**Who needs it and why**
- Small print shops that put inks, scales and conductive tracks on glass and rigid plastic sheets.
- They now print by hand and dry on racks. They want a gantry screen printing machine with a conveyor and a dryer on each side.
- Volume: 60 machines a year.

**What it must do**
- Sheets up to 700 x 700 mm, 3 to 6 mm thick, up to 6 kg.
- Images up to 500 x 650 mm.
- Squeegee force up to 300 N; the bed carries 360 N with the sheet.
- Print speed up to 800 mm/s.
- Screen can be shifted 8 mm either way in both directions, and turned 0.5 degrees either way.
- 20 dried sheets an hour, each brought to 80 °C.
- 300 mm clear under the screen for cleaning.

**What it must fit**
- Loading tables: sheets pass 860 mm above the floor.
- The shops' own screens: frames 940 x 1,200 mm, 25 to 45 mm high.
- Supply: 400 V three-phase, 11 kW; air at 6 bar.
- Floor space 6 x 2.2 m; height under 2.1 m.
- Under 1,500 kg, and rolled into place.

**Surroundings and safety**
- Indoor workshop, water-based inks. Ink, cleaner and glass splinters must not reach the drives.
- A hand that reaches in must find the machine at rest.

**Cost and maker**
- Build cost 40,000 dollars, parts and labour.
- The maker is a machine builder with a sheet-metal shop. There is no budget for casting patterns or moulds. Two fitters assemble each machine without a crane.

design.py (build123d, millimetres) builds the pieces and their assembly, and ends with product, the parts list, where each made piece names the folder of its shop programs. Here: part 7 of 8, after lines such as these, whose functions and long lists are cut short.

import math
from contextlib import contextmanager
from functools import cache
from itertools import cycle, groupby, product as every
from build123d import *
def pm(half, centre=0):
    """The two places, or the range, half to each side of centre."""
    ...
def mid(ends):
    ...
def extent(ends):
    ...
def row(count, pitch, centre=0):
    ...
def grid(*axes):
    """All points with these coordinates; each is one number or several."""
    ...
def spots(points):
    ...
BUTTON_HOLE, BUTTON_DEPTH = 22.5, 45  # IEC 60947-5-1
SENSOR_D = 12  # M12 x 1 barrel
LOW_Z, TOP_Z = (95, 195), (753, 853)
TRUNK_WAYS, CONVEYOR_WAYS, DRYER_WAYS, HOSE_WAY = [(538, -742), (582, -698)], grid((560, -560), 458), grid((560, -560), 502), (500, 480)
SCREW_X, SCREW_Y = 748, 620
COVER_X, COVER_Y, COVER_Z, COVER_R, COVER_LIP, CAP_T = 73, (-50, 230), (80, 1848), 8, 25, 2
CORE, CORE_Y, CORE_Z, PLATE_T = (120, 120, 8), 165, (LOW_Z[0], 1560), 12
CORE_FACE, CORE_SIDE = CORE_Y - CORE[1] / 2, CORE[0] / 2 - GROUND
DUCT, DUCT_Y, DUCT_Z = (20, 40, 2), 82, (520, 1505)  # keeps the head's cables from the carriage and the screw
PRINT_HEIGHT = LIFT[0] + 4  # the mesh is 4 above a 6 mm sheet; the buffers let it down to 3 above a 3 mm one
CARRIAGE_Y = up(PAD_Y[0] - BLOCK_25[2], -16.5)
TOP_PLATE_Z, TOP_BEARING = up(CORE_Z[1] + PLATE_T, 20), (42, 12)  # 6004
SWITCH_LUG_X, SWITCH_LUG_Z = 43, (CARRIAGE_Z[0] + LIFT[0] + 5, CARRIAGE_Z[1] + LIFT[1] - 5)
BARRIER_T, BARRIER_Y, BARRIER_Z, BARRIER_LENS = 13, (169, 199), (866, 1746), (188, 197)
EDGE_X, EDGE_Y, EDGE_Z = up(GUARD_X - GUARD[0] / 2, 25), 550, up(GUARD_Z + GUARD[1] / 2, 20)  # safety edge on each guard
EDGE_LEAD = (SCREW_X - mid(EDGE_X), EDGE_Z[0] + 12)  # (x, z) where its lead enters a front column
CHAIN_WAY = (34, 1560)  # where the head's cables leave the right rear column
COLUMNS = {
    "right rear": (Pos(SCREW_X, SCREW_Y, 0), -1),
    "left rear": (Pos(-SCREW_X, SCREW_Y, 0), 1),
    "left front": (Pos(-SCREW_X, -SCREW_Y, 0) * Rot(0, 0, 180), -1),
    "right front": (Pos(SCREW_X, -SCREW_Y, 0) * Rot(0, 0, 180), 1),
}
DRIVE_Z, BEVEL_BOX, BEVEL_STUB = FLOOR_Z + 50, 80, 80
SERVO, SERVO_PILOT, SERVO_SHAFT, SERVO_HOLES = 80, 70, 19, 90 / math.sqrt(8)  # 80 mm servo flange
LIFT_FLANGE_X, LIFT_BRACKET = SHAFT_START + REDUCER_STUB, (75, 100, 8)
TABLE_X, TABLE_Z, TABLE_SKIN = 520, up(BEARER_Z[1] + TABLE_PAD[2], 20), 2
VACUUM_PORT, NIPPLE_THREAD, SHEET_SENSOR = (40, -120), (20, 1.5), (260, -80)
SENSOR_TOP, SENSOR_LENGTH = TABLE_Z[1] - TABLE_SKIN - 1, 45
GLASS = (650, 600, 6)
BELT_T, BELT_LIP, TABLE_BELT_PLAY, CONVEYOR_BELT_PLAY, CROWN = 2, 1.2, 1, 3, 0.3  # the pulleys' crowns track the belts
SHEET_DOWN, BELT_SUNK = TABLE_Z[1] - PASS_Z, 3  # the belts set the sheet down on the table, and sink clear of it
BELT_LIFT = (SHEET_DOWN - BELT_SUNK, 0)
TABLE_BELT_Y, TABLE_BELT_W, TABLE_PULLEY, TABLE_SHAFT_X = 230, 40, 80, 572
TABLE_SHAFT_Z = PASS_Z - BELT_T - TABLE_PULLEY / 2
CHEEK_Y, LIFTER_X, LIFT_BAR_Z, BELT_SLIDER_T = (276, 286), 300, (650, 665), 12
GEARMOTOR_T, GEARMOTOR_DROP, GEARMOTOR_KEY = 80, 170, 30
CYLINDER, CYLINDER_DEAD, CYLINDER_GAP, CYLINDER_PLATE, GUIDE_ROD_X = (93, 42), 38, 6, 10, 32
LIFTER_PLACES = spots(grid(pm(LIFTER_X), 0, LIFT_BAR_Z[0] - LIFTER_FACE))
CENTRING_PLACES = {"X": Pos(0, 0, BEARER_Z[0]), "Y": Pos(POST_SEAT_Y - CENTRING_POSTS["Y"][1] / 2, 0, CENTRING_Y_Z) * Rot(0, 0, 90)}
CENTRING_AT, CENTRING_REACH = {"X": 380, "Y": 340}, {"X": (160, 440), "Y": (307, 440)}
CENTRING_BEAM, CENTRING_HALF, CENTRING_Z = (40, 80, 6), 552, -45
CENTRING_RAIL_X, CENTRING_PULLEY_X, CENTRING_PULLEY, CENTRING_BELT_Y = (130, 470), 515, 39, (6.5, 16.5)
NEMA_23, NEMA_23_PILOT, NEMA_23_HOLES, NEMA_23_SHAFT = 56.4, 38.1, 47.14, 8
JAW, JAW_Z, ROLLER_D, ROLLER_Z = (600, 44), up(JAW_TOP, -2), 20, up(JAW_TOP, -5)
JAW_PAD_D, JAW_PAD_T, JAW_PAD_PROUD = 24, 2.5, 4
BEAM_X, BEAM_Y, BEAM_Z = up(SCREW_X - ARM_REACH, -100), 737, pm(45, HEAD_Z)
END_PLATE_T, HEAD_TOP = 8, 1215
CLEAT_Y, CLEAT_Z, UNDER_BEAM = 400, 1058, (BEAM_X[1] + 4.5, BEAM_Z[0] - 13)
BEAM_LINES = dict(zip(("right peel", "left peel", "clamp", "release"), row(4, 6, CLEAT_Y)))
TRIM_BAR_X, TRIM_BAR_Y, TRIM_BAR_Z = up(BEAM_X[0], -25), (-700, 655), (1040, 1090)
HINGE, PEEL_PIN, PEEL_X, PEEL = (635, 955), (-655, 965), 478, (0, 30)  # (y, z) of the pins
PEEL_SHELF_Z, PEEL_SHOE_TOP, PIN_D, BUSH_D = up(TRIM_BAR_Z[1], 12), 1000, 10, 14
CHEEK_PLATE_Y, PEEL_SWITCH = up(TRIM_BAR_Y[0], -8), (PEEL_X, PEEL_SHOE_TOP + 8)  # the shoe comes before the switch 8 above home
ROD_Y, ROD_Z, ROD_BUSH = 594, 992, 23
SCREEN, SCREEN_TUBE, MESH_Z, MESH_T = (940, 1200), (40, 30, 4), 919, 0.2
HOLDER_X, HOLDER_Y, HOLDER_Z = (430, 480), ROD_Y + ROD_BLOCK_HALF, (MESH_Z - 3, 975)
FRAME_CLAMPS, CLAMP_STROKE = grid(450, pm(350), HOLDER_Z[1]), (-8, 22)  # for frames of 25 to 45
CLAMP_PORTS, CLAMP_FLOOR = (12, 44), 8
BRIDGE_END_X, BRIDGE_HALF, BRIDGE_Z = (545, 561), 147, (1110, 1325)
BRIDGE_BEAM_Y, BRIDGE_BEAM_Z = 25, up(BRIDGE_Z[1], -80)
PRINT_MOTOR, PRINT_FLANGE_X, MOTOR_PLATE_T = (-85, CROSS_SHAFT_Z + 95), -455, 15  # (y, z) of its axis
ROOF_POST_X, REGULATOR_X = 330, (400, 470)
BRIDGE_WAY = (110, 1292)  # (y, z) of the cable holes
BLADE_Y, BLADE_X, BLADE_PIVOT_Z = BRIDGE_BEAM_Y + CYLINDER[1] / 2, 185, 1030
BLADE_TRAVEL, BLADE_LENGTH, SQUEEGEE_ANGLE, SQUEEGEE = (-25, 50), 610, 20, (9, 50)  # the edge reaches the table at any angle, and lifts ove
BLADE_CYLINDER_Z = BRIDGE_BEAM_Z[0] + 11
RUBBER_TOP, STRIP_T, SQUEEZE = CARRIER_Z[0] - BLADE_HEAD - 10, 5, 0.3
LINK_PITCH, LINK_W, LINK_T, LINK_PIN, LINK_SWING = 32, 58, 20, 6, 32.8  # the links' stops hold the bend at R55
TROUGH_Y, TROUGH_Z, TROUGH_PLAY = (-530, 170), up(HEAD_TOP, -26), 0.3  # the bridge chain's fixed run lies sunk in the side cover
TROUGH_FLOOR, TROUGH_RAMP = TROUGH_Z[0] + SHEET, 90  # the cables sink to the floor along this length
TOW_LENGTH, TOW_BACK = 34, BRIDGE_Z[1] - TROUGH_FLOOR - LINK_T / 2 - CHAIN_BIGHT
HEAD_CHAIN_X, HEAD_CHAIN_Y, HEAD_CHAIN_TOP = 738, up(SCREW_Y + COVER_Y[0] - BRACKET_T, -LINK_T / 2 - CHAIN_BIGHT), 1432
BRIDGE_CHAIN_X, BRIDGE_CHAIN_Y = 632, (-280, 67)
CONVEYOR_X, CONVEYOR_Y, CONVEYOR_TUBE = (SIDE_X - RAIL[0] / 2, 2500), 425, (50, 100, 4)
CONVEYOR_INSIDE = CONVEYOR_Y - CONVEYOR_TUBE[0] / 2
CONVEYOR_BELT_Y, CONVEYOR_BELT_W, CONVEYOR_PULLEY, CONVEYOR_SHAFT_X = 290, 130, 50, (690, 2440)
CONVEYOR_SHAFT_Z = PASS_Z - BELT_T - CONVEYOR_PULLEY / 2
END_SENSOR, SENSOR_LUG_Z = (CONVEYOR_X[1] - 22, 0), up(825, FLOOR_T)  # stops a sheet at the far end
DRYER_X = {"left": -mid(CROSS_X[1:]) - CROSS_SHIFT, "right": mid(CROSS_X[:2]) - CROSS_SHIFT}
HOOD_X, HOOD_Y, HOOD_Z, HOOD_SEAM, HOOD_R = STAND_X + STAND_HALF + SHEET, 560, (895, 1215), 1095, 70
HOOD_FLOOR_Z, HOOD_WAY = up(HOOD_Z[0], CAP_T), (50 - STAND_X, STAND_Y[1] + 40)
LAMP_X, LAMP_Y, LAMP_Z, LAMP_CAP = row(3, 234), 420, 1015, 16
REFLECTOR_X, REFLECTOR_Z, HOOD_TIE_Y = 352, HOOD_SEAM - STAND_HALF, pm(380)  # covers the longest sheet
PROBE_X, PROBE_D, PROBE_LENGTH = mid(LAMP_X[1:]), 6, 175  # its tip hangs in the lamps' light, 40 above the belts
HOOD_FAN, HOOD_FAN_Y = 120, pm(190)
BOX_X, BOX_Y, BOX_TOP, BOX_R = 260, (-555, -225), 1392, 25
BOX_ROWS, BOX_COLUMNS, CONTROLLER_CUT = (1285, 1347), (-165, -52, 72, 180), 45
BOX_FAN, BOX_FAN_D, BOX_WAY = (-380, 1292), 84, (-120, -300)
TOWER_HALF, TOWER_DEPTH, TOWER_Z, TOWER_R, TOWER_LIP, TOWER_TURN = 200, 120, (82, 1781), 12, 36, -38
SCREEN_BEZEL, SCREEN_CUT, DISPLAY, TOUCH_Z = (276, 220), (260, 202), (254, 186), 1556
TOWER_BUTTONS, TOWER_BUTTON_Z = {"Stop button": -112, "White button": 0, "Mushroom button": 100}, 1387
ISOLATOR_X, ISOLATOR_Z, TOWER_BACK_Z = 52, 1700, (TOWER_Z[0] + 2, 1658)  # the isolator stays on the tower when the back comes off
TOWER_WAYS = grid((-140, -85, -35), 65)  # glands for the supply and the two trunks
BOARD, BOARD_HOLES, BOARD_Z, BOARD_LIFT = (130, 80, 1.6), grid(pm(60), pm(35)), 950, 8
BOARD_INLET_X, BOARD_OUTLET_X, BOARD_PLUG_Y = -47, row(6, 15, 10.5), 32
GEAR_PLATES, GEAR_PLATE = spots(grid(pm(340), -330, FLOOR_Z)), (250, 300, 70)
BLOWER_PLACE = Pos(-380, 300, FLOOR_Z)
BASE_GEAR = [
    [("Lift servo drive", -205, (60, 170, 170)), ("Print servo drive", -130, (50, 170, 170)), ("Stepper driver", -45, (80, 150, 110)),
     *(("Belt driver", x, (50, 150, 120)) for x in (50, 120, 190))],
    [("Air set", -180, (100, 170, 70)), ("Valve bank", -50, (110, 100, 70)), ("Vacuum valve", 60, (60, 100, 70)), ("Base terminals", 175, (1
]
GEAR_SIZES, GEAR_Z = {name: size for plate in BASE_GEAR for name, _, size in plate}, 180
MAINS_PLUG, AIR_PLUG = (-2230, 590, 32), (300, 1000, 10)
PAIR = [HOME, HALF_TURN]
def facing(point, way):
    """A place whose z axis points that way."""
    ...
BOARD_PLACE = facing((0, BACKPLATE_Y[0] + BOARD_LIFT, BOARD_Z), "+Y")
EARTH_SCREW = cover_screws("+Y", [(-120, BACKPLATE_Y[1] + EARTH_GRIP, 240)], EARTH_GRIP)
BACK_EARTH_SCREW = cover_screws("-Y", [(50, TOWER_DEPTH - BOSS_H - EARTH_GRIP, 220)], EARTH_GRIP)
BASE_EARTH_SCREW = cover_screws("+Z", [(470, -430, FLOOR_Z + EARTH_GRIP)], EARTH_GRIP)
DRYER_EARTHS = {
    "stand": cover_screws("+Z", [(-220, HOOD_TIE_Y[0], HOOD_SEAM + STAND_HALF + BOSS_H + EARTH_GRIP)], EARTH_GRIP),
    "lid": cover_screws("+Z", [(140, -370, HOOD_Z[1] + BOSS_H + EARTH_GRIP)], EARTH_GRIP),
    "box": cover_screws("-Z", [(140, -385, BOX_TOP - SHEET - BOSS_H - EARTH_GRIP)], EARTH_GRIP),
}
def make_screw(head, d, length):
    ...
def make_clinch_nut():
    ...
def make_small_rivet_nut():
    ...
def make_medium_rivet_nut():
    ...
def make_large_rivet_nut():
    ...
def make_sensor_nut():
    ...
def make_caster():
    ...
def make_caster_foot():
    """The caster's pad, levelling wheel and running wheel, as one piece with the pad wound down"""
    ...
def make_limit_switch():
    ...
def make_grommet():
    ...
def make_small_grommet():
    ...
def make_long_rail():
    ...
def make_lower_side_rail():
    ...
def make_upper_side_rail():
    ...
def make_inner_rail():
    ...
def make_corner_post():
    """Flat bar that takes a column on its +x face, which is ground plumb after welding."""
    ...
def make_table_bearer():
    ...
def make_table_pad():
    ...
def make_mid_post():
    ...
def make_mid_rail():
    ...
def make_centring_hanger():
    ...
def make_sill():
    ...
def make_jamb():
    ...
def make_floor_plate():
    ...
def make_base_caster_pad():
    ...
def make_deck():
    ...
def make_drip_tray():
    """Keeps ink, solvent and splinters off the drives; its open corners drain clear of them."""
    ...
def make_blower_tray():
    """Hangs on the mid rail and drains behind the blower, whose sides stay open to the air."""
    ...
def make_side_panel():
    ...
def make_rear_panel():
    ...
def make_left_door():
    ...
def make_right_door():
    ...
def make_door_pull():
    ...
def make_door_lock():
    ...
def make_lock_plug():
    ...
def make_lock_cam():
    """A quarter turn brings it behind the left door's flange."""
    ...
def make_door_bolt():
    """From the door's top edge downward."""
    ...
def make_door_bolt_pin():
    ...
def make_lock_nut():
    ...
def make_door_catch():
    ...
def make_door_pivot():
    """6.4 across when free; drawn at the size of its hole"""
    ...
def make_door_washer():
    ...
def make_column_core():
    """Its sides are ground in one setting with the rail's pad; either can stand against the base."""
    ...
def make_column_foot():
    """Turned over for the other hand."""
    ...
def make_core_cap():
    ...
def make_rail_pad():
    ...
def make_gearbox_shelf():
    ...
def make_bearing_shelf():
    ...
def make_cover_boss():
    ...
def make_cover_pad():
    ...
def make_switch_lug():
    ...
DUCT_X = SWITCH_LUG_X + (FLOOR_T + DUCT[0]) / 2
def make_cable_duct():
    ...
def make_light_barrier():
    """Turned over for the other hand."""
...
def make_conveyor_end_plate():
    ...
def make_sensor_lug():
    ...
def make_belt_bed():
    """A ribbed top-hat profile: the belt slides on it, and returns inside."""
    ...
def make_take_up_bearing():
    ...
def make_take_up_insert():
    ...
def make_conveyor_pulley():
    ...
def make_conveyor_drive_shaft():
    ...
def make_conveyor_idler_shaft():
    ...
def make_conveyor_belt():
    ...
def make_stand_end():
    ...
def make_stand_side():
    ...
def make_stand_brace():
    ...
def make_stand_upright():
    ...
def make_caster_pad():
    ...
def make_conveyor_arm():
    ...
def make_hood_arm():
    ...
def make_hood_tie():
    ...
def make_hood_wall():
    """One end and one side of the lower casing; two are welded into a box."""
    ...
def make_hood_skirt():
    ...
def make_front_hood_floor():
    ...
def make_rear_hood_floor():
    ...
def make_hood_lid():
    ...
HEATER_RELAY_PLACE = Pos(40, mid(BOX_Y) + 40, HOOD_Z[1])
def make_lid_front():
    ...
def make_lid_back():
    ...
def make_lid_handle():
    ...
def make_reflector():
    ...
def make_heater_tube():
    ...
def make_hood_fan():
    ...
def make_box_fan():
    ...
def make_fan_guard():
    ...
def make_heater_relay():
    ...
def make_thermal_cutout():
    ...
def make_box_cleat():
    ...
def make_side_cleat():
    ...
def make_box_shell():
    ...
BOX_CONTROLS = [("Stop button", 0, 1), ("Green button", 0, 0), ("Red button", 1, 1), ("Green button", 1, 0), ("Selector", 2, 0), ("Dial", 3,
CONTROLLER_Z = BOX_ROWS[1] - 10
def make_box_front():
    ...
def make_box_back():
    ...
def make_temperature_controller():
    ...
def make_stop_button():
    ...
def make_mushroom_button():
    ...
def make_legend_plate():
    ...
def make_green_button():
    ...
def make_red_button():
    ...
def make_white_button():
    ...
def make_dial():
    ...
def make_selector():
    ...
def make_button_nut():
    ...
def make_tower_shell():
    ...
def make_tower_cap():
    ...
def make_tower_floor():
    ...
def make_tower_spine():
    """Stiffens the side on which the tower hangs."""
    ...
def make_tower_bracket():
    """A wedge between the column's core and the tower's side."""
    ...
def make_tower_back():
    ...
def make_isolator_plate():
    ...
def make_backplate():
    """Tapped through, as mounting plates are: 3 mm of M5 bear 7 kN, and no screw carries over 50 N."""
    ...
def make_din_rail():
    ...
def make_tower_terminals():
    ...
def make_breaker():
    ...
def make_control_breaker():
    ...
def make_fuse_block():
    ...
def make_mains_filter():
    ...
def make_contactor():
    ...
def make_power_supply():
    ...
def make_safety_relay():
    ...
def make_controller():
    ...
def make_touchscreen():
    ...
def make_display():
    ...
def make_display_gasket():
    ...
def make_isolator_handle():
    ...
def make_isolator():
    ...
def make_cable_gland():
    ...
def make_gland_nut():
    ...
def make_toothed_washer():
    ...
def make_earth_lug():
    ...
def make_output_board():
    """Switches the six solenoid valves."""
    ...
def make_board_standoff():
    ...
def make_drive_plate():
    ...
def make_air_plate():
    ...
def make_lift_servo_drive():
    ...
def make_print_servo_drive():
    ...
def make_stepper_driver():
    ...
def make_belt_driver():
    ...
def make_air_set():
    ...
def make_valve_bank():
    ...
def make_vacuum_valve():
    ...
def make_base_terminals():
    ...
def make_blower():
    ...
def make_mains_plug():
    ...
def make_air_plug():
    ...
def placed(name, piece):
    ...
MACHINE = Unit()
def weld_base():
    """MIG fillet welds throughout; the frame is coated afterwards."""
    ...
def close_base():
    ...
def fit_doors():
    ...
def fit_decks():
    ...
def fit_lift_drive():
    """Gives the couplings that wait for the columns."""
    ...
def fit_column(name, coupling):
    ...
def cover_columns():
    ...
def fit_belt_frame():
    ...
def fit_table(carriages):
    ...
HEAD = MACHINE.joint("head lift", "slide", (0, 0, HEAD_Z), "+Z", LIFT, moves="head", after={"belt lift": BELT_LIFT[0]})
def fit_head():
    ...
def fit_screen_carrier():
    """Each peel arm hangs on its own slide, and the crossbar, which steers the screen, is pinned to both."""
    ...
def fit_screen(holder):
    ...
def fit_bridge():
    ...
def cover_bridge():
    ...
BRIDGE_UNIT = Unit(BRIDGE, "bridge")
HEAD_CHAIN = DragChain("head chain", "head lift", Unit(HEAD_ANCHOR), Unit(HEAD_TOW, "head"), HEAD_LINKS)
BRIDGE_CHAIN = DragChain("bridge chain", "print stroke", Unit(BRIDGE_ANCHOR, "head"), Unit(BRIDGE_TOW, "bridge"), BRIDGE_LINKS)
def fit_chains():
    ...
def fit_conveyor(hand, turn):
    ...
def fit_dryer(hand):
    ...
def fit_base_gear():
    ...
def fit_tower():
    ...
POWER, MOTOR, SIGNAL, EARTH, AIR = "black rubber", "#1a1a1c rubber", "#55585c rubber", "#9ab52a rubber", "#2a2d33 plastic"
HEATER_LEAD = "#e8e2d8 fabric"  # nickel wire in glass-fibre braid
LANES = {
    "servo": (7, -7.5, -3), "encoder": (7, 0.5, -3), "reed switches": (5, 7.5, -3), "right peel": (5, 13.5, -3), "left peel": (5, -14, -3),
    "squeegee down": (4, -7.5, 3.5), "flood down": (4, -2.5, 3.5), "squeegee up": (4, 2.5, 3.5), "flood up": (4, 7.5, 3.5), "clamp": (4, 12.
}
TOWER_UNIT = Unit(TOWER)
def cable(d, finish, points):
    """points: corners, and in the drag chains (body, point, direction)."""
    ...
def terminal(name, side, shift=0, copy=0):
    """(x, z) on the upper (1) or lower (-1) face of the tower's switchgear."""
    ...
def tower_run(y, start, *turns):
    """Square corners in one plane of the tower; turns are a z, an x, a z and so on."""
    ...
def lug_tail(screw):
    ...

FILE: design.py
def wire_tower():
    def wire(d, finish, y, start, end, *turns):
        cable(d, finish, tower_run(y, start, *turns, *end[not turns:]))

    def pad(x, side, y):
        return TOWER_UNIT.via(*grid(x, (BOARD_PLACE.position.Y + BOARD[2], y), BOARD_Z - side * BOARD_PLUG_Y))

    stop, *buttons = ((x, TOWER_BUTTON_Z - 10.4) for x in TOWER_BUTTONS.values())
    x, z = terminal("Breaker", 1)
    cable(12, POWER, tower_run(70, (ISOLATOR_X, ISOLATOR_Z - 28), 1290, -135, 680) + TOWER_UNIT.via((x, 45, z + 35), (x, 45, z)))
    wire(12, POWER, 40, terminal("Breaker", -1), terminal("Mains filter", -1), 425)
    wire(12, POWER, 42, terminal("Mains filter", 1, -20), terminal("Contactor", 1, 6), 615)
    wire(12, POWER, 40, terminal("Contactor", -1, -13), terminal("Contactor", -1, 13, 1), 440)
    wire(12, POWER, 42, terminal("Contactor", 1, -8, 1), terminal("Tower terminals", 1, 92), 600, 168, 365)
    wire(6, POWER, 55, terminal("Mains filter", 1, -20), terminal("Control breaker", -1), 640)
    wire(6, POWER, 40, terminal("Control breaker", 1), terminal("Power supply", 1, 35), 820)
    wire(6, SIGNAL, 40, terminal("Power supply", -1, 45), terminal("Fuse block", -1, -9), 660)
    wire(5, SIGNAL, 55, terminal("Fuse block", 1, -9), terminal("Safety relay", 1, -12), 815)
    wire(5, SIGNAL, 55, terminal("Fuse block", 1), terminal("Controller", -1))
    wire(5, SIGNAL, 55, terminal("Safety relay", -1, 4), terminal("Contactor", 1))
    wire(5, SIGNAL, 55, terminal("Safety relay", -1, 14), terminal("Contactor", 1, 14, 1), 640)
    wire(6, SIGNAL, 28, terminal("Fuse block", -1, 9), terminal("Contactor", 1, -14), 640)
    wire(5, SIGNAL, 44, terminal("Safety relay", 1), terminal("Tower terminals", 1, 50), 830, 150, 400)
    wire(5, SIGNAL, 38, stop, terminal("Safety relay", 1, 12), 1335, 135, 850)
    for start in (*buttons, (25, TOUCH_Z - SCREEN_CUT[1] / 2)):
        wire(5, SIGNAL, 26, start, terminal("Controller", 1))
    wire(8, SIGNAL, 28, terminal("Controller", -1, 100), terminal("Tower terminals", 1, 70), 1090, 180, 390)
    slack = [(160, 85, 220), (160, 85, 110), (30, 85, 110), (30, 85, 190), (100, 35, 190)]  # lets the back stand beside the tower
    for screw, way in ((EARTH_SCREW, [(-65, 35, 240)]), (BACK_EARTH_SCREW, slack)):
        x, y, z = lug_tail(screw)
        cable(4, EARTH, TOWER_UNIT.via((x, y, z), (x, way[0][1], z), *way, (*way[-1][:2], terminal("Tower terminals", -1)[1])))
    cable(5, SIGNAL, tower_run(47, terminal("Tower terminals", 1, -104), 349, -178, 845, BOARD_INLET_X) + pad(BOARD_INLET_X, 1, 47)[::-1])
    cable(6, SIGNAL, pad(x := mid(BOARD_OUTLET_X[::5]), -1, 50) + tower_run(50, (x, terminal("Controller", -1)[1])))
    for k, x in enumerate(BOARD_OUTLET_X):
        cable(4, SIGNAL, tower_run(42, terminal("Tower terminals", 1, 18 * k - 95), 355 + 6 * k, 5 * k - 172, 884 - 6 * k, x) + pad(x, 1, 42)[::-1])
    # Supply and trunks; the supply lies in a loop by the tower's foot
    (inlet, y), *outlets = TOWER_WAYS
    x, back, z = MAINS_PLUG
    cable(14, POWER, MACHINE.via((x, back, z), (x + 60, back, z), (x + 200, back + 30, 7), (-1500, 600, 7), (-1150, 500, 7), (-1240, 270, 7), (-600, 200, 7), (700, -560, 7),
                                 (985, -680, 7), (985, -865, 7), (820, -865, 7), (820, -712, 7), (930, -712, 7))
          + TOWER_UNIT.via((inlet, y, 7, 43), (inlet, y, 140), (-168, 90, 230), *grid((-168, ISOLATOR_X), 90, TOWER_Z[1] - 9), (ISOLATOR_X, 90, ISOLATOR_Z + 28)))
    for d, finish, u, (x, y), way in zip((14, 12), (POWER, SIGNAL), pm(14), outlets, TRUNK_WAYS):
        end, foot = socket("Base terminals", -1, 45 + u), TOWER_UNIT.point(x, y, 8)
        cable(d, finish, TOWER_UNIT.via((x + 70, 35, terminal("Tower terminals", -1)[1]), (x + 70, 35, 230), (x, y, 135), (x, y, 8, 43))
              + MACHINE.via((foot[0], way[1], 22), (*way, 22), (*way, 300), (*end[:2], 300), end))


def socket(name, side, shift=0, copy=0, depth=30):
    """A point on the upper (1) or lower (-1) face of the gear in the base."""
    x, y, z, height = [(*(place.position + (x, 0, GEAR_Z)), size[1]) for place, plate in zip(GEAR_PLATES, BASE_GEAR) for gear, x, size in plate if gear == name][copy]
    return (x + shift, y - depth, z + side * height / 2)


def leave(name, shift=0, copy=0, level=512, y=-200):
    """Up from a unit in the base, and back over its plate."""
    x, front, z = socket(name, 1, shift, copy)
    return MACHINE.via((x, front, z), (x, front, level), (x, y, level))

def wire_base():
    base, belts = MACHINE, MACHINE.on("belt frame")
    chain = [("Base terminals", 0), *(("Belt driver", k) for k in (2, 1, 0)), ("Stepper driver", 0), ("Print servo drive", 0), ("Lift servo drive", 0)]
    for (d, finish, depth), ((a, i), (b, j)) in every(((7, POWER, 14), (5, SIGNAL, 30)), zip(chain, chain[1:])):
        ends = socket(a, -1, -8, i, depth), socket(b, -1, 8, j, depth)
        low = 255 if i or a != "Base terminals" else 270
        cable(d, finish, base.via(ends[0], (*ends[0][:2], low), (*ends[1][:2], low), ends[1]))
    air_set = socket("Air set", 0, 35, depth=44)
    for k, end in enumerate((socket("Vacuum valve", -1, depth=44), socket("Valve bank", -1, 30, depth=44), air_set)):
        start = socket("Base terminals", -1, 12 * k - 55, depth=44)
        cable(5, SIGNAL, base.via(start, (*start[:2], 305 - 8 * k), (*end[:2], 305 - 8 * k), end))
    for finish, u in ((MOTOR, -9), (SIGNAL, 9)):
        x = LIFT_FLANGE_X + 251 + u
        cable(8, finish, leave("Lift servo drive", u, y=-130 + u) + base.via((x - 150, -130 + u, 340), (x, 110, 340), (x, 110, DRIVE_Z), (x, SERVO / 2 + 12, DRIVE_Z)))
    for place, shift in zip(CENTRING_PLACES.values(), (20, 8)):
        x, y, z = base.at(place).point(CENTRING_PULLEY_X, 80, CENTRING_Z - NEMA_23 / 2)
        cable(6, MOTOR, leave("Stepper driver", shift, y=-240 - shift) + base.via((x, -120, 490), (x, max(y, 140), 490), (x, y, z - 50), (x, y, z)))
    x, y, z = TABLE_SHAFT_X, CHEEK_Y[1] + GEARMOTOR_T / 2, TABLE_SHAFT_Z - GEARMOTOR_DROP
    cable(7, MOTOR, leave("Belt driver", copy=1, y=-280) + base.via((x, -150, 475), (x, y - 150, 475)) + belts.via((x, y, 490, 90), (x, y, z)))
    cable(4, SIGNAL, leave("Base terminals", -55, y=-280) + base.via((*SHEET_SENSOR, 560), (SHEET_SENSOR[0] - 20, SHEET_SENSOR[1], 620), (SHEET_SENSOR[0] - 20, SHEET_SENSOR[1], 700),
                                                                    (*SHEET_SENSOR, 760), (*SHEET_SENSOR, SENSOR_TOP - SENSOR_LENGTH)))
    blower = base.at(BLOWER_PLACE)
    cable(8, POWER, leave("Base terminals", -44, y=-100) + blower.via((150, -30, 280), (0, -30, 280), (0, -30, 220)))
    x, y, z = socket("Vacuum valve", 1, 15, depth=45)
    cable(26, POWER, base.via((x, y, z), (x, y, 540), (*VACUUM_PORT, 590), (*VACUUM_PORT, TABLE_Z[0] - 35)))
    cable(26, POWER, leave("Vacuum valve", -15, level=570, y=-150) + blower.via((200, -330, 210), (42, -330, 40), (42, -200, 40)))
    x, y, z = socket("Air set", 0, 35)
    cable(8, AIR, base.via(AIR_PLUG, (AIR_PLUG[0], 700, 5), (*HOSE_WAY, 5), (*HOSE_WAY, 400), (x, -250, 560), (x, y, 560), (x, y, z + 45)))
    end = socket("Valve bank", 1, -45, depth=50)
    cable(8, AIR, base.via((x - 15, end[1], z + 45), (x - 15, end[1], 470), (*end[:2], 470), end))
    for k, port in enumerate(cylinder_ports(extent(BELT_LIFT))):
        left, right = (base.at(place).via((0, -CYLINDER[1] / 2, port), (0, -60, port)) for place in LIFTER_PLACES)
        cable(4, AIR, leave("Valve bank", 8 * k - 30) + right[::-1])
        cable(4, AIR, right + left[::-1])
    # Raised belts would meet the frame holders: the head comes down only when these reed switches report the belts sunk
    x, z = CYLINDER[0] / 2, mid(cylinder_ports(extent(BELT_LIFT)))
    cable(4, SIGNAL, leave("Base terminals", 12) + base.at(LIFTER_PLACES[1]).via((x + 25, -70, z), (x + 25, 0, z), (x, 0, z)))
    rear, front = (base.at(COLUMNS[name][0]) for name in ("right rear", "right front"))
    for k, z in enumerate(SWITCH_LUG_Z):  # tied to the face of the duct
        x, y, face = DUCT_X - 3 + 5 * k, mid(CARRIAGE_Y), DUCT_Y - DUCT[1] / 2 - 2.5
        cable(4, SIGNAL, leave("Base terminals", 50 + 6 * k) + rear.via((-160, face, 440 - 5 * k), (x, face, 440 - 5 * k), (x, face, z - 70), (x, y, z - 30), (x, y, z - SENSOR_D / 2)))
    for k, (name, (place, side)) in enumerate(COLUMNS.items()):
        x, y, z = side * (CORE_SIDE + BARRIER_T / 2), CORE_FACE + 7, BARRIER_Z[0] + 14
        riser = base.at(place).via((side * 160, y, 425), (x, y, 425), (x, y, z), (x, BARRIER_Y[0], z))
        cable(4, SIGNAL, leave("Base terminals", 26 + 5 * k, y=-280 if "rear" in name else -560) + riser)
        if "front" in name:
            x, y, z = side * EDGE_LEAD[0], COVER_Y[0] + 28, EDGE_LEAD[1]
            cable(4, SIGNAL, leave("Base terminals", 5 * k - 10, y=-540) + base.at(place).via((side * 160, y, 440), (x, y, 440), (x, y, z), (x, EDGE_Y - SCREW_Y, z)))
    (x, y, z), end = lug_tail(BASE_EARTH_SCREW), socket("Base terminals", -1, 10, depth=44)
    cable(4, EARTH, base.via((x, y, z), (x, y, z + 35), (*end[:2], z + 35), end))
    x, y, z = socket("Base terminals", 1, 58, depth=42)
    lamp = TOP_PLATE_Z[1] + 30
    cable(5, SIGNAL, base.via((x, y, z), (x, y, 450)) + front.via((SCREW_X - x, 70, 450), (-58, 70, 450), (-58, 70, lamp), (0, 110, lamp), (0, CORE_Y - 10, lamp)))


def to_head(lane, source):
    """Up the duct of the right rear column, and through the head's drag chain to where it drops to the side beam's cover."""
    _, u, v = LANES[lane]
    x, outlet, riser, top = HEAD_CHAIN_X + u, SCREW_X + CHAIN_WAY[0] + u, (SCREW_X + DUCT_X - v, SCREW_Y + DUCT_Y + u), CHAIN_WAY[1] + v
    near, far, over = HEAD_CHAIN_Y[0] + v, HEAD_CHAIN_Y[1] - LINK_T / 2 - v, HEAD_CHAIN_TOP + 40 - v
    base = MACHINE.via((500 - u, -60, 455 + v), (500 - u, riser[1], 455 + v), (*riser, 455 + v))
    column = MACHINE.via((*riser, DUCT_Z[1] + 45 + u), (outlet, SCREW_Y - 15, top), (outlet, far - 28, top), (x, far, top - 66))
    return source + base + column + HEAD_CHAIN.lane(u, v) + HEAD.via((x, near, over), (x, near - 56 + 2 * v, over))


def to_bridge(lane, source):
    """On through the bridge's drag chain and its end plate."""
    _, u, v = LANES[lane]
    way = to_head(lane, source)
    x, low, high, drop, (y, z) = BRIDGE_CHAIN_X + u, HEAD_TOP + LINK_T / 2 + v, BRIDGE_Z[1] - TOW_BACK - v, way[-1][1], BRIDGE_WAY
    ramp = (x, TROUGH_Y[1], low), (x, TROUGH_Y[1] - TROUGH_RAMP, TROUGH_FLOOR + LINK_T / 2 + v)
    return (way + HEAD.via((drop.X, drop.Y, low), (x, 200, low), *ramp) + BRIDGE_CHAIN.lane(u, v)
            + BRIDGE_UNIT.via((x, y + u, high), (BRIDGE_END_X[1] + 22, y + u, z - v), (BRIDGE_END_X[0] - 15, y + u, z - v)))


def under_beam(lane, source):
    """On through the cleat on the right side beam, and under the beam to the screen carrier."""
    way, (x, z), y = to_head(lane, source), UNDER_BEAM, BEAM_LINES[lane]
    drop = way[-1][1]
    return way + HEAD.via((drop.X, drop.Y, HEAD_TOP), (x, y, CLEAT_Z + 50), (x, y, z), (TRIM_BAR_X[0] - 11, y, z))


def wire_head():
    bridge, holder = BRIDGE_UNIT, MACHINE.on("screen holder")
    for lane, finish, u in (("servo", MOTOR, -9), ("encoder", MOTOR, 9)):
        x, (y, z) = PRINT_FLANGE_X - 191 - u, PRINT_MOTOR
        cable(LANES[lane][0], finish, to_bridge(lane, leave("Print servo drive", u, level=525, y=-170 - u))
              + bridge.via((-400, BRIDGE_WAY[0] + u, BRIDGE_WAY[1]), (x, BRIDGE_WAY[0] + u, BRIDGE_WAY[1]), (x, 10, z), (x, y + SERVO / 2 + 12, z)))
    x, z = BLADE_X + CYLINDER[0] / 2, BLADE_CYLINDER_Z + 78
    cable(5, SIGNAL, to_bridge("reed switches", leave("Base terminals", 20)) + bridge.via((x + 60, BLADE_Y, z - 10), (x, BLADE_Y, z - 10)))
    cable(4, SIGNAL, bridge.via((x, BLADE_Y, z), (x + 30, BLADE_Y, z), (x + 30, -BLADE_Y, z), (x, -BLADE_Y, z)))
    for k, (blade, side, regulator) in enumerate(zip(("squeegee", "flood"), (-1, 1), REGULATOR_X)):
        under, y = BRIDGE_BEAM_Z[0] - 15, -BRIDGE_BEAM_Y - 21
        ports = {}
        for stroke, port in zip(("up", "down"), cylinder_ports(extent(BLADE_TRAVEL))):
            left, ports[stroke] = (bridge.via(*grid(x, [side * (BLADE_Y + CYLINDER[1] / 2 + out) for out in (0, 22)], BLADE_CYLINDER_Z - port)) for x in pm(BLADE_X))
            cable(4, AIR, ports[stroke] + left[::-1])
        inlet, outlet = (bridge.via((regulator + u, y, under), (regulator + u, y, mid(BRIDGE_BEAM_Z) - 22)) for u in (9, -9))
        cable(4, AIR, to_bridge(f"{blade} down", leave("Valve bank", 16 * k - 10)) + bridge.via((regulator + 9, BRIDGE_WAY[0], under)) + inlet)
        cable(4, AIR, outlet[::-1] + bridge.via((regulator - 50, side * 89, under), (regulator - 130, side * 89, ports["down"][0][1].Z)) + ports["down"][::-1])
        cable(4, AIR, to_bridge(f"{blade} up", leave("Valve bank", 16 * k - 2)) + bridge.via((360, BRIDGE_WAY[0], under - 8), (300, side * 95, under - 8)) + ports["up"][::-1])
    x, z, back = TRIM_BAR_X[0] - 11, TRIM_BAR_Z[1] - 8, BEAM_Y - 4
    for side, hand in ((1, "right"), (-1, "left")):
        way, trim = under_beam(f"{hand} peel", leave("Stepper driver", 6 * side - 18, level=535)), MACHINE.on(f"{hand} trim")
        round_the_back = HEAD.via((x - 25, 560, z), (x - 25, back, z), (25 - x, back, z), (25 - x, 560, z), (-x, 400, z)) if side < 0 else []
        motor = [(side * PEEL_X, PEEL_PIN[0] + out, PEEL_SHELF_Z[1] + 30) for out in (55, 28.2)]
        cable(5, MOTOR, way + HEAD.via((x, way[-1][1].Y, z)) + round_the_back + trim.via((side * x, -580, z), *motor))
        inner, y, (switch, low) = PEEL_X - 48, PEEL_PIN[0] - 30, PEEL_SWITCH
        cable(3, SIGNAL, trim.via((side * (switch - SENSOR_D / 2), y, low), (side * inner, y, low), (side * inner, PEEL_PIN[0], motor[0][2]), (side * (PEEL_X - NEMA_23 / 2), PEEL_PIN[0], motor[0][2])))
    for lane, shift, port in zip(("release", "clamp"), (30, 38), CLAMP_PORTS):
        way = under_beam(lane, leave("Valve bank", shift))
        mouths = [[holder.at(turn * place).via((0, 20, port), (0, 42, port), (32, 42, port)) for place in spots(FRAME_CLAMPS)] for turn in PAIR]
        cable(4, AIR, way[:-1] + HEAD.via((HOLDER_X[1], way[-1][1].Y + 40, way[-1][1].Z)) + mouths[0][1][1::-1])
        for near, far in mouths:
            cable(4, AIR, far + near[::-1])
        cable(4, AIR, mouths[0][1][:1] + holder.via(*((side * u, y, HOLDER_Z[1] + port + rise) for side in (1, -1) for u, y, rise in ((450, 400, 0), (425, 480, 35), (425, ROD_Y, 35))[::side]))[:-1]
              + holder.via((-415, 308, HOLDER_Z[1] + port)) + mouths[1][0][1::-1])


def wire_conveyors():
    motor = (CONVEYOR_SHAFT_X[1], CONVEYOR_Y + (CONVEYOR_TUBE[0] + GEARMOTOR_T) / 2, CONVEYOR_SHAFT_Z - GEARMOTOR_DROP)
    under = TOP_Z[0] - 6
    swags = {
        "right": [(1400, 540, 5), (1560, 560, 5), (1560, 0, 200, 500), (1607, -250, 520, 500), (1617, -380, under), (2300, -380, under), (2300, motor[1], under), (2360, motor[1], motor[2] - 50)],
        "left": [(-1200, 560, 5), (-2150, 680, 5), (-2500, 700, 5, 120), (-2370, 150, 300, 500), (-2280, -150, 510, 500), (-2150, -400, under), (-2330, -425, under), (-2370, -motor[1], motor[2] - 50)],
    }
    for swag, turn, (x, y), copy in zip(swags.values(), PAIR, CONVEYOR_WAYS, (2, 0)):
        cable(10, POWER, leave("Belt driver", copy=copy, y=-215) + MACHINE.via((x, -40, 420), (x, y, 420), (x, y, 5), *swag) + MACHINE.at(turn).via((*motor[:2], motor[2] - 50), motor))
        lead = [(*END_SENSOR, SENSOR_TOP - SENSOR_LENGTH), (*END_SENSOR, under), (motor[0], CONVEYOR_INSIDE, under), (motor[0], motor[1] - 38, under)]
        cable(4, SIGNAL, MACHINE.at(turn).via(*lead))


def wire_dryer(hand):
    dryer, side = MACHINE.at(Pos(DRYER_X[hand], 0, 0)), 1 if hand == "right" else -1
    relay, loft, (x, y) = dryer.at(HEATER_RELAY_PLACE), HOOD_Z[1] - 50, DRYER_WAYS[side < 0]

    def to_relay(u, v, height):
        """From the loft of the hood up through the grommet."""
        return dryer.via((BOX_WAY[0] + u, BOX_WAY[1] + v, loft), (BOX_WAY[0] + u, BOX_WAY[1] + v, HOOD_Z[1] + height)) + relay.via((-85, 25 + v, height), (-55, 25 + v, height))

    cable(12, POWER, leave("Base terminals", 8 * side - 18, level=545) + MACHINE.via((x, -90, 440), (x, y, 440), (x, y, 6), (side * 720, 540, 6))
          + dryer.via((HOOD_WAY[0] - side * 20, 620, 6), (*HOOD_WAY, 6), (*HOOD_WAY, loft)) + to_relay(0, 9, 60))
    live, neutral = ([[(x, end * (LAMP_Y + out), LAMP_Z) for out in (14, 50)] for x in LAMP_X] for end in (-1, 1))
    for cap, u in zip([*live, neutral[0]], row(4, 6)):
        cable(4, HEATER_LEAD, dryer.via(*cap, (*cap[1][:2], loft)) + to_relay(u, -2, 40 - u))
    for a, b in zip(neutral, neutral[1:]):
        cable(4, HEATER_LEAD, dryer.via(*a, *b[::-1]))
    for metal, screw in DRYER_EARTHS.items():
        (x, y, z), level = lug_tail(screw), HOOD_Z[1] + 70
        onward = dryer.via((x, y, loft)) + to_relay(-11, 5, 55) if metal == "stand" else dryer.via((x, y, level), (HEATER_RELAY_PLACE.position.X + 55, y, level))
        cable(4, EARTH, dryer.via((x, y, z)) + onward)
    for x, y, u in ((-HOOD_FAN / 2, HOOD_FAN_Y[0], -6), (PROBE_X - 32, 0, 0), (-HOOD_FAN / 2, HOOD_FAN_Y[1], 6)):
        cable(5, SIGNAL, dryer.via((x, y, REFLECTOR_Z + 12), (BOX_WAY[0] + u, y, REFLECTOR_Z + 12), (BOX_WAY[0] + u, y, loft)) + to_relay(u, -10, 78 - u))
    fronts = [(BOX_COLUMNS[column], BOX_Y[0] + BUTTON_DEPTH, BOX_ROWS[line]) for _, column, line in BOX_CONTROLS] + [(BOX_COLUMNS[2], BOX_Y[0] + 70, CONTROLLER_Z)]
    for x, y, z in fronts:
        cable(5, SIGNAL, dryer.via((x, y, z), (x, y + 25, z)) + relay.via(*grid(x / 4, (-70, -45), (z - HOOD_Z[1]) / 2)))
    x, (y, z) = BOX_X - 14, BOX_FAN
    cable(5, SIGNAL, dryer.via((x, y + 46, z), (x, y + 75, z)) + relay.via((90, 20, 60), (55, 20, 60)))


def wire():
    MACHINE.put("Mains plug", facing(MAINS_PLUG, "-X"))
    MACHINE.put("Air plug", facing(AIR_PLUG, "+Y"))
    wire_tower()
    wire_base()
    wire_head()
    wire_conveyors()
    for hand in DRYER_X:
        wire_dryer(hand)


def plan():
    weld_base()
    carriages = fit_belt_frame()
    couplings = fit_lift_drive()
    for name in COLUMNS:
        fit_column(name, couplings[name])
    fit_base_gear()
    fit_doors()
    fit_decks()
    fit_table(carriages)
    fit_head()
    fit_screen(fit_screen_carrier())
    fit_bridge()
    cover_columns()
    fit_chains()
    cover_bridge()
    close_base()
    fit_tower()
    for hand, turn in zip(("right", "left"), PAIR):
        fit_conveyor(hand, turn)
        fit_dryer(hand)
    wire()


def print_cycle():
    """Centre the sheet and flood the screen, lower the head, print and peel, lift, and pass the sheet to the dryer."""
    table, conveyor = (round(math.degrees(2 * DRYER_X["left"] / (d + BELT_T))) for d in (TABLE_PULLEY, CONVEYOR_PULLEY))
    closed = {"centring x": (GLASS[0] + ROLLER_D) / 2 - CENTRING_AT["X"], "centring y": (GLASS[1] + JAW[1]) / 2 + JAW_PAD_PROUD - CENTRING_AT["Y"]}
    raised = BLADE_TRAVEL[1]
    edge = (Rot(-SQUEEGEE_ANGLE, 0, 0) * Pos(0, SQUEEGEE[0] / 2, RUBBER_TOP - SQUEEGEE[1])).position.Z + BLADE_PIVOT_Z + PRINT_HEIGHT
    return [
        {"move": {"belt lift": SHEET_DOWN, "squeegee": raised}, "seconds": 0.4},
        {"move": {**closed, "print stroke": -300}, "seconds": 0.6},
        {"move": {"head lift": PRINT_HEIGHT, "squeegee": TABLE_Z[1] + GLASS[2] + MESH_T - edge, "flood blade": raised, **dict.fromkeys(closed, 0)}, "seconds": 0.7},
        {"move": {"print stroke": 420, "peel": 20}, "seconds": 1.3},
        {"move": {"head lift": 140, "peel": 0, "squeegee": raised}, "seconds": 2},
        {"move": {"belt lift": 0, "flood blade": 0}, "seconds": 0.4},
        {"move": {"sheet": DRYER_X["left"], "table belts": table, "right conveyor": conveyor, "left conveyor": -conveyor, "print stroke": 0, "head lift": 0}, "seconds": 2.4},
    ]


if __name__ == "__main__":
    plan()
    assembly = Compound(children=[
        *placed("Clinch nut", make_clinch_nut()),  # Clinch nut
        *placed("Small rivet nut", make_small_rivet_nut()),  # Small rivet nut
        *placed("Medium rivet nut", make_medium_rivet_nut()),  # Medium rivet nut
        *placed("Large rivet nut", make_large_rivet_nut()),  # Large rivet nut
        *placed("Sensor nut", make_sensor_nut()),  # Sensor nut
        *placed("Caster", make_caster()),  # Caster
        *placed("Caster foot", make_caster_foot()),  # Caster foot
        *placed("Limit switch", make_limit_switch()),  # Limit switch
        *placed("Grommet", make_grommet()),  # Grommet
        *placed("Small grommet", make_small_grommet()),  # Small grommet
        *placed("Long rail", make_long_rail()),  # Long rail
        *placed("Lower side rail", make_lower_side_rail()),  # Lower side rail
        *placed("Upper side rail", make_upper_side_rail()),  # Upper side rail
        *placed("Inner rail", make_inner_rail()),  # Inner rail
        *placed("Corner post", make_corner_post()),  # Corner post
        *placed("Table bearer", make_table_bearer()),  # Table bearer
        *placed("Table pad", make_table_pad()),  # Table pad
        *placed("Mid post", make_mid_post()),  # Mid post
        *placed("Mid rail", make_mid_rail()),  # Mid rail
        *placed("Centring hanger", make_centring_hanger()),  # Centring hanger
        *placed("Sill", make_sill()),  # Sill
        *placed("Jamb", make_jamb()),  # Jamb
        *placed("Floor plate", make_floor_plate()),  # Floor plate
        *placed("Base caster pad", make_base_caster_pad()),  # Base caster pad
        *placed("Deck", make_deck()),  # Deck
        *placed("Drip tray", make_drip_tray()),  # Drip tray
        *placed("Blower tray", make_blower_tray()),  # Blower tray
        *placed("Side panel", make_side_panel()),  # Side panel
        *placed("Rear panel", make_rear_panel()),  # Rear panel
        *placed("Left door", make_left_door()),  # Left door
        *placed("Right door", make_right_door()),  # Right door
        *placed("Door pull", make_door_pull()),  # Door pull
        *placed("Door lock", make_door_lock()),  # Door lock
        *placed("Lock plug", make_lock_plug()),  # Lock plug
        *placed("Lock cam", make_lock_cam()),  # Lock cam
        *placed("Door bolt", make_door_bolt()),  # Door bolt
        *placed("Door bolt pin", make_door_bolt_pin()),  # Door bolt pin
        *placed("Lock nut", make_lock_nut()),  # Lock nut
        *placed("Door catch", make_door_catch()),  # Door catch
        *placed("Door pivot", make_door_pivot()),  # Door pivot
        *placed("Door washer", make_door_washer()),  # Door washer
        *placed("Column core", make_column_core()),  # Column core
        *placed("Column foot", make_column_foot()),  # Column foot
        *placed("Core cap", make_core_cap()),  # Core cap
        *placed("Rail pad", make_rail_pad()),  # Rail pad
        *placed("Gearbox shelf", make_gearbox_shelf()),  # Gearbox shelf
        *placed("Bearing shelf", make_bearing_shelf()),  # Bearing shelf
        *placed("Cover boss", make_cover_boss()),  # Cover boss
        *placed("Cover pad", make_cover_pad()),  # Cover pad
        *placed("Switch lug", make_switch_lug()),  # Switch lug
        *placed("Cable duct", make_cable_duct()),  # Cable duct
        *placed("Light barrier", make_light_barrier()),  # Light barrier
        *placed("Dowel", make_dowel()),  # Dowel
        *placed("Lift rail", make_lift_rail()),  # Lift rail
        *placed("Lift block", make_lift_block()),  # Lift block
        *placed("Buffer", make_buffer()),  # Buffer
        *placed("Lift plate", make_lift_plate()),  # Lift plate
        *placed("Lift arm", make_lift_arm()),  # Lift arm
        *placed("Slot shutter", make_slot_shutter()),  # Slot shutter
        *placed("Ball screw", make_ball_screw()),  # Ball screw
        *placed("Ball nut", make_ball_nut()),  # Ball nut
        *placed("Screw support", make_screw_support()),  # Screw support
        *placed("Support bearing rings", make_support_bearing_rings()),  # Support bearing rings
        *placed("Top plate", make_top_plate()),  # Top plate
        *placed("Bearing cover", make_bearing_cover()),  # Bearing cover
        *placed("Top bearing outer", make_top_bearing_outer()),  # Top bearing outer
        *placed("Top bearing inner", make_top_bearing_inner()),  # Top bearing inner
        *placed("Status lamp", make_status_lamp()),  # Status lamp
        *placed("Left front cover", make_left_front_cover()),  # Left front cover
        *placed("Left rear cover", make_left_rear_cover()),  # Left rear cover
        *placed("Right front cover", make_right_front_cover()),  # Right front cover
        *placed("Right rear cover", make_right_rear_cover()),  # Right rear cover
        *placed("Inner cover", make_inner_cover()),  # Inner cover
        *placed("Column hatch", make_column_hatch()),  # Column hatch
        *placed("Column cap", make_column_cap()),  # Column cap
        *placed("Bellows bracket", make_bellows_bracket()),  # Bellows bracket
        *placed("Bellows", make_bellows()),  # Bellows
        *placed("Side guard", make_side_guard()),  # Side guard
        *placed("Safety edge", make_safety_edge()),  # Safety edge
        *placed("Guard flange", make_guard_flange()),  # Guard flange
        *placed("Corner gearbox", make_corner_gearbox()),  # Corner gearbox

        *placed("Corner input", make_corner_input()),  # Corner input
        *placed("Corner output", make_corner_output()),  # Corner output
        *placed("Reverse gearbox", make_reverse_gearbox()),  # Reverse gearbox
        *placed("Reverse input", make_reverse_input()),  # Reverse input
        *placed("Reverse output", make_reverse_output()),  # Reverse output
        *placed("Tee gearbox", make_tee_gearbox()),  # Tee gearbox
        *placed("Tee input", make_tee_input()),  # Tee input
        *placed("Tee output", make_tee_output()),  # Tee output
        *placed("Coupling", make_coupling()),  # Coupling
        *placed("Jaw coupling", make_jaw_coupling()),  # Jaw coupling
        *placed("Long line shaft", make_long_line_shaft()),  # Long line shaft
        *placed("Short line shaft", make_short_line_shaft()),  # Short line shaft
        *placed("Lift motor bracket", make_lift_motor_bracket()),  # Lift motor bracket
        *placed("Motor hood", make_motor_hood()),  # Motor hood
        *placed("Lift reducer", make_lift_reducer()),  # Lift reducer
        *placed("Lift sun", make_lift_sun()),  # Lift sun
        *placed("Lift reducer output", make_lift_reducer_output()),  # Lift reducer output
        *placed("Lift motor", make_lift_motor()),  # Lift motor
        *placed("Lift rotor", make_lift_rotor()),  # Lift rotor
        *placed("Vacuum plate", make_vacuum_plate()),  # Vacuum plate
        *placed("Table skin", make_table_skin()),  # Table skin
        *placed("Table wing", make_table_wing()),  # Table wing
        *placed("Vacuum nipple", make_vacuum_nipple()),  # Vacuum nipple
        *placed("Sheet sensor", make_sheet_sensor()),  # Sheet sensor
        *placed("Glass sheet", make_glass_sheet()),  # Glass sheet
        *placed("Belt cylinder", make_belt_cylinder()),  # Belt cylinder
        *placed("Belt cylinder slide", make_belt_cylinder_slide()),  # Belt cylinder slide
        *placed("Lift bar", make_lift_bar()),  # Lift bar
        *placed("Belt cheek", make_belt_cheek()),  # Belt cheek
        *placed("Slider bracket", make_slider_bracket()),  # Slider bracket
        *placed("Belt slider", make_belt_slider()),  # Belt slider
        *placed("Flange bearing", make_flange_bearing()),  # Flange bearing
        *placed("Bearing insert", make_bearing_insert()),  # Bearing insert
        *placed("Gearmotor", make_gearmotor()),  # Gearmotor
        *placed("Gearmotor hub", make_gearmotor_hub()),  # Gearmotor hub
        *placed("Table pulley", make_table_pulley()),  # Table pulley
        *placed("Table drive shaft", make_table_drive_shaft()),  # Table drive shaft
        *placed("Table idler shaft", make_table_idler_shaft()),  # Table idler shaft
        *placed("Table belt", make_table_belt()),  # Table belt
        *placed("Centring beam", make_centring_beam()),  # Centring beam
        *placed("Centring rail", make_centring_rail()),  # Centring rail
        *placed("Centring block", make_centring_block()),  # Centring block
        *placed("Centring motor", make_centring_motor()),  # Centring motor
        *placed("Centring rotor", make_centring_rotor()),  # Centring rotor
        *placed("Centring pulley", make_centring_pulley()),  # Centring pulley
        *placed("Centring idler", make_centring_idler()),  # Centring idler
        *placed("Idler sleeve", make_idler_sleeve()),  # Idler sleeve
        *placed("Centring belt", make_centring_belt()),  # Centring belt
        *placed("Belt clamp", make_belt_clamp()),  # Belt clamp
        *placed("Roller post", make_roller_post()),  # Roller post
        *placed("Pusher post", make_pusher_post()),  # Pusher post
        *placed("Centring bar", make_centring_bar()),  # Centring bar
        *placed("Centring pad", make_centring_pad()),  # Centring pad
        *placed("Centring roller", make_centring_roller()),  # Centring roller
        *placed("Roller pin", make_roller_pin()),  # Roller pin
        *placed("Side beam", make_side_beam()),  # Side beam
        *placed("Cable cleat", make_cable_cleat()),  # Cable cleat
        *placed("Beam end plate", make_beam_end_plate()),  # Beam end plate
        *placed("Head back plate", make_head_back_plate()),  # Head back plate
        *placed("Beam cover", make_beam_cover()),  # Beam cover
        *placed("Chain side cover", make_chain_side_cover()),  # Chain side cover
        *placed("Chain trough", make_chain_trough()),  # Chain trough
        *placed("Print rail", make_print_rail()),  # Print rail
        *placed("Print block", make_print_block()),  # Print block
        *placed("Rack", make_rack()),  # Rack
        *placed("Shoulder screw", make_shoulder_screw()),  # Shoulder screw
        *placed("Blade pivot", make_blade_pivot()),  # Blade pivot
        *placed("Trim bar", make_trim_bar()),  # Trim bar
        *placed("Spring pack", make_spring_pack()),  # Spring pack
        *placed("Lock lever", make_lock_lever()),  # Lock lever
        *placed("Strap lever", make_strap_lever()),  # Strap lever
        *placed("Trim lug", make_trim_lug()),  # Trim lug
        *placed("Trim screw", make_trim_screw()),  # Trim screw
        *placed("Star knob", make_star_knob()),  # Star knob
        *placed("Side knob", make_side_knob()),  # Side knob
        *placed("Hinge hanger", make_hinge_hanger()),  # Hinge hanger
        *placed("Peel shelf", make_peel_shelf()),  # Peel shelf
        *placed("Peel cheek", make_peel_cheek()),  # Peel cheek
        *placed("Arm gib", make_arm_gib()),  # Arm gib
        *placed("Home switch", make_home_switch()),  # Home switch
        *placed("Peel motor", make_peel_motor()),  # Peel motor
        *placed("Peel rod", make_peel_rod()),  # Peel rod
        *placed("Peel shoe", make_peel_shoe()),  # Peel shoe
        *placed("Shoe nut", make_shoe_nut()),  # Shoe nut
        *placed("Peel arm", make_peel_arm()),  # Peel arm
        *placed("Crossbar", make_crossbar()),  # Crossbar
        *placed("Rod bracket", make_rod_bracket()),  # Rod bracket
        *placed("Hinge bush", make_hinge_bush()),  # Hinge bush
        *placed("Slotted bush", make_slotted_bush()),  # Slotted bush
        *placed("Rod bush", make_rod_bush()),  # Rod bush
        *placed("Holder rod", make_holder_rod()),  # Holder rod
        *placed("Rod block", make_rod_block()),  # Rod block
        *placed("Frame holder", make_frame_holder()),  # Frame holder
        *placed("Screen stop", make_screen_stop()),  # Screen stop
        *placed("Screen latch", make_screen_latch()),  # Screen latch
        *placed("Stop screw", make_stop_screw()),  # Stop screw
        *placed("Side trim nut", make_side_trim_nut()),  # Side trim nut
        *placed("Lock strap", make_lock_strap()),  # Lock strap
        *placed("Clamp cylinder", make_clamp_cylinder()),  # Clamp cylinder
        *placed("Clamp piston", make_clamp_piston()),  # Clamp piston
        *placed("Screen end bar", make_screen_end_bar()),  # Screen end bar
        *placed("Screen side bar", make_screen_side_bar()),  # Screen side bar
        *placed("Screen mesh", make_screen_mesh()),  # Screen mesh
        *placed("Bridge beam", make_bridge_beam()),  # Bridge beam
        *placed("Chain end plate", make_chain_end_plate()),  # Chain end plate
        *placed("Motor end plate", make_motor_end_plate()),  # Motor end plate
        *placed("Bridge shoe", make_bridge_shoe()),  # Bridge shoe
        *placed("Cross shaft", make_cross_shaft()),  # Cross shaft
        *placed("Pulley shaft", make_pulley_shaft()),  # Pulley shaft
        *placed("Key", make_key()),  # Key
        *placed("Pinion", make_pinion()),  # Pinion
        *placed("Motor plate", make_motor_plate()),  # Motor plate
        *placed("Print reducer", make_print_reducer()),  # Print reducer
        *placed("Print sun", make_print_sun()),  # Print sun
        *placed("Print reducer output", make_print_reducer_output()),  # Print reducer output
        *placed("Print motor", make_print_motor()),  # Print motor
        *placed("Print rotor", make_print_rotor()),  # Print rotor
        *placed("Print pulley", make_print_pulley()),  # Print pulley
        *placed("Belt tensioner", make_belt_tensioner()),  # Belt tensioner
        *placed("Tensioner stud", make_tensioner_stud()),  # Tensioner stud
        *placed("Print belt", make_print_belt()),  # Print belt
        *placed("Panel rail", make_panel_rail()),  # Panel rail
        *placed("Bridge panel", make_bridge_panel()),  # Bridge panel
        *placed("Bridge roof", make_bridge_roof()),  # Bridge roof
        *placed("Roof post", make_roof_post()),  # Roof post
        *placed("Blade regulator", make_blade_regulator()),  # Blade regulator
        *placed("Blade cylinder", make_blade_cylinder()),  # Blade cylinder
        *placed("Blade cylinder slide", make_blade_cylinder_slide()),  # Blade cylinder slide
        *placed("Blade hanger", make_blade_hanger()),  # Blade hanger
        *placed("Tie bar", make_tie_bar()),  # Tie bar
        *placed("Pivot lug", make_pivot_lug()),  # Pivot lug
        *placed("Clamp lever", make_clamp_lever()),  # Clamp lever
        *placed("Blade carrier", make_blade_carrier()),  # Blade carrier
        *placed("Blade clamp", make_blade_clamp()),  # Blade clamp
        *placed("Thumb screw", make_thumb_screw()),  # Thumb screw
        *placed("Squeegee holder", make_squeegee_holder()),  # Squeegee holder
        *placed("Squeegee strip", make_squeegee_strip()),  # Squeegee strip
        *placed("Squeegee", make_squeegee()),  # Squeegee
        *placed("Flood blade", make_flood_blade()),  # Flood blade
        *placed("Chain link", make_chain_link()),  # Chain link
        *placed("Chain end link", make_chain_end_link()),  # Chain end link
        *placed("Chain tow bracket", make_chain_tow_bracket()),  # Chain tow bracket
        *placed("Chain plate", make_chain_plate()),  # Chain plate
        *placed("Chain post", make_chain_post()),  # Chain post
        *placed("Chain grommet", make_chain_grommet()),  # Chain grommet
        *placed("Chain arm", make_chain_arm()),  # Chain arm
        *placed("Conveyor drive side", make_conveyor_drive_side()),  # Conveyor drive side
        *placed("Conveyor plain side", make_conveyor_plain_side()),  # Conveyor plain side
        *placed("Conveyor cross tube", make_conveyor_cross_tube()),  # Conveyor cross tube
        *placed("Conveyor end plate", make_conveyor_end_plate()),  # Conveyor end plate
        *placed("Sensor lug", make_sensor_lug()),  # Sensor lug
        *placed("Belt bed", make_belt_bed()),  # Belt bed
        *placed("Take up bearing", make_take_up_bearing()),  # Take up bearing
        *placed("Take up insert", make_take_up_insert()),  # Take up insert
        *placed("Conveyor pulley", make_conveyor_pulley()),  # Conveyor pulley
        *placed("Conveyor drive shaft", make_conveyor_drive_shaft()),  # Conveyor drive shaft
        *placed("Conveyor idler shaft", make_conveyor_idler_shaft()),  # Conveyor idler shaft
        *placed("Conveyor belt", make_conveyor_belt()),  # Conveyor belt
        *placed("Stand end", make_stand_end()),  # Stand end
        *placed("Stand side", make_stand_side()),  # Stand side
        *placed("Stand brace", make_stand_brace()),  # Stand brace
        *placed("Stand upright", make_stand_upright()),  # Stand upright
        *placed("Caster pad", make_caster_pad()),  # Caster pad
        *placed("Conveyor arm", make_conveyor_arm()),  # Conveyor arm
        *placed("Hood arm", make_hood_arm()),  # Hood arm
        *placed("Hood tie", make_hood_tie()),  # Hood tie
        *placed("Hood wall", make_hood_wall()),  # Hood wall
        *placed("Hood skirt", make_hood_skirt()),  # Hood skirt
        *placed("Front hood floor", make_front_hood_floor()),  # Front hood floor
        *placed("Rear hood floor", make_rear_hood_floor()),  # Rear hood floor
        *placed("Hood lid", make_hood_lid()),  # Hood lid
        *placed("Lid front", make_lid_front()),  # Lid front
        *placed("Lid back", make_lid_back()),  # Lid back
        *placed("Lid handle", make_lid_handle()),  # Lid handle
        *placed("Reflector", make_reflector()),  # Reflector
        *placed("Heater tube", make_heater_tube()),  # Heater tube
        *placed("Hood fan", make_hood_fan()),  # Hood fan
        *placed("Box fan", make_box_fan()),  # Box fan
        *placed("Fan guard", make_fan_guard()),  # Fan guard
        *placed("Heater relay", make_heater_relay()),  # Heater relay
        *placed("Thermal cutout", make_thermal_cutout()),  # Thermal cutout
        *placed("Box cleat", make_box_cleat()),  # Box cleat
        *placed("Side cleat", make_side_cleat()),  # Side cleat
        *placed("Box shell", make_box_shell()),  # Box shell
        *placed("Box front", make_box_front()),  # Box front
        *placed("Box back", make_box_back()),  # Box back
        *placed("Temperature controller", make_temperature_controller()),  # Temperature controller
        *placed("Stop button", make_stop_button()),  # Stop button
        *placed("Mushroom button", make_mushroom_button()),  # Mushroom button
        *placed("Legend plate", make_legend_plate()),  # Legend plate
        *placed("Green button", make_green_button()),  # Green button
        *placed("Red button", make_red_button()),  # Red button
        *placed("White button", make_white_button()),  # White button
        *placed("Dial", make_dial()),  # Dial
        *placed("Selector", make_selector()),  # Selector
        *placed("Button nut", make_button_nut()),  # Button nut
        *placed("Tower shell", make_tower_shell()),  # Tower shell
        *placed("Tower cap", make_tower_cap()),  # Tower cap
        *placed("Tower floor", make_tower_floor()),  # Tower floor
        *placed("Tower spine", make_tower_spine()),  # Tower spine
        *placed("Tower bracket", make_tower_bracket()),  # Tower bracket
        *placed("Tower back", make_tower_back()),  # Tower back
        *placed("Isolator plate", make_isolator_plate()),  # Isolator plate
        *placed("Backplate", make_backplate()),  # Backplate
        *placed("Din rail", make_din_rail()),  # Din rail
        *placed("Tower terminals", make_tower_terminals()),  # Tower terminals
        *placed("Breaker", make_breaker()),  # Breaker
        *placed("Control breaker", make_control_breaker()),  # Control breaker
        *placed("Fuse block", make_fuse_block()),  # Fuse block
        *placed("Mains filter", make_mains_filter()),  # Mains filter
        *placed("Contactor", make_contactor()),  # Contactor
        *placed("Power supply", make_power_supply()),  # Power supply
        *placed("Safety relay", make_safety_relay()),  # Safety relay
        *placed("Controller", make_controller()),  # Controller
        *placed("Touchscreen", make_touchscreen()),  # Touchscreen
        *placed("Display", make_display()),  # Display
        *placed("Display gasket", make_display_gasket()),  # Display gasket
        *placed("Isolator handle", make_isolator_handle()),  # Isolator handle
        *placed("Isolator", make_isolator()),  # Isolator
        *placed("Cable gland", make_cable_gland()),  # Cable gland
        *placed("Gland nut", make_gland_nut()),  # Gland nut
        *placed("Toothed washer", make_toothed_washer()),  # Toothed washer
        *placed("Earth lug", make_earth_lug()),  # Earth lug
        *placed("Output board", make_output_board()),  # Output board
        *placed("Board standoff", make_board_standoff()),  # Board standoff
        *placed("Drive plate", make_drive_plate()),  # Drive plate
        *placed("Air plate", make_air_plate()),  # Air plate
        *placed("Lift servo drive", make_lift_servo_drive()),  # Lift servo drive
        *placed("Print servo drive", make_print_servo_drive()),  # Print servo drive
        *placed("Stepper driver", make_stepper_driver()),  # Stepper driver
        *placed("Belt driver", make_belt_driver()),  # Belt driver
        *placed("Air set", make_air_set()),  # Air set
        *placed("Valve bank", make_valve_bank()),  # Valve bank
        *placed("Vacuum valve", make_vacuum_valve()),  # Vacuum valve
        *placed("Base terminals", make_base_terminals()),  # Base terminals
        *placed("Blower", make_blower()),  # Blower
        *placed("Mains plug", make_mains_plug()),  # Mains plug
        *placed("Air plug", make_air_plug()),  # Air plug
        *placed("Button screw M5x10", make_screw("Button", 5, 10)),  # Button screw M5x10
        *placed("Button screw M5x12", make_screw("Button", 5, 12)),  # Button screw M5x12
        *placed("Button screw M8x16", make_screw("Button", 8, 16)),  # Button screw M8x16
        *placed("Cap screw M3x6", make_screw("Cap", 3, 6)),  # Cap screw M3x6
        *placed("Cap screw M3x10", make_screw("Cap", 3, 10)),  # Cap screw M3x10
        *placed("Cap screw M3x16", make_screw("Cap", 3, 16)),  # Cap screw M3x16
        *placed("Cap screw M4x12", make_screw("Cap", 4, 12)),  # Cap screw M4x12
        *placed("Cap screw M4x16", make_screw("Cap", 4, 16)),  # Cap screw M4x16
        *placed("Cap screw M4x20", make_screw("Cap", 4, 20)),  # Cap screw M4x20
        *placed("Cap screw M5x12", make_screw("Cap", 5, 12)),  # Cap screw M5x12
        *placed("Cap screw M5x16", make_screw("Cap", 5, 16)),  # Cap screw M5x16
        *placed("Cap screw M5x20", make_screw("Cap", 5, 20)),  # Cap screw M5x20
        *placed("Cap screw M5x25", make_screw("Cap", 5, 25)),  # Cap screw M5x25
        *placed("Cap screw M5x30", make_screw("Cap", 5, 30)),  # Cap screw M5x30
        *placed("Cap screw M5x35", make_screw("Cap", 5, 35)),  # Cap screw M5x35
        *placed("Cap screw M5x50", make_screw("Cap", 5, 50)),  # Cap screw M5x50
        *placed("Cap screw M5x55", make_screw("Cap", 5, 55)),  # Cap screw M5x55
        *placed("Cap screw M5x60", make_screw("Cap", 5, 60)),  # Cap screw M5x60
        *placed("Cap screw M6x12", make_screw("Cap", 6, 12)),  # Cap screw M6x12
        *placed("Cap screw M6x16", make_screw("Cap", 6, 16)),  # Cap screw M6x16
        *placed("Cap screw M6x20", make_screw("Cap", 6, 20)),  # Cap screw M6x20
        *placed("Cap screw M6x25", make_screw("Cap", 6, 25)),  # Cap screw M6x25
        *placed("Cap screw M6x30", make_screw("Cap", 6, 30)),  # Cap screw M6x30
        *placed("Cap screw M6x60", make_screw("Cap", 6, 60)),  # Cap screw M6x60
        *placed("Cap screw M6x70", make_screw("Cap", 6, 70)),  # Cap screw M6x70
        *placed("Cap screw M6x80", make_screw("Cap", 6, 80)),  # Cap screw M6x80
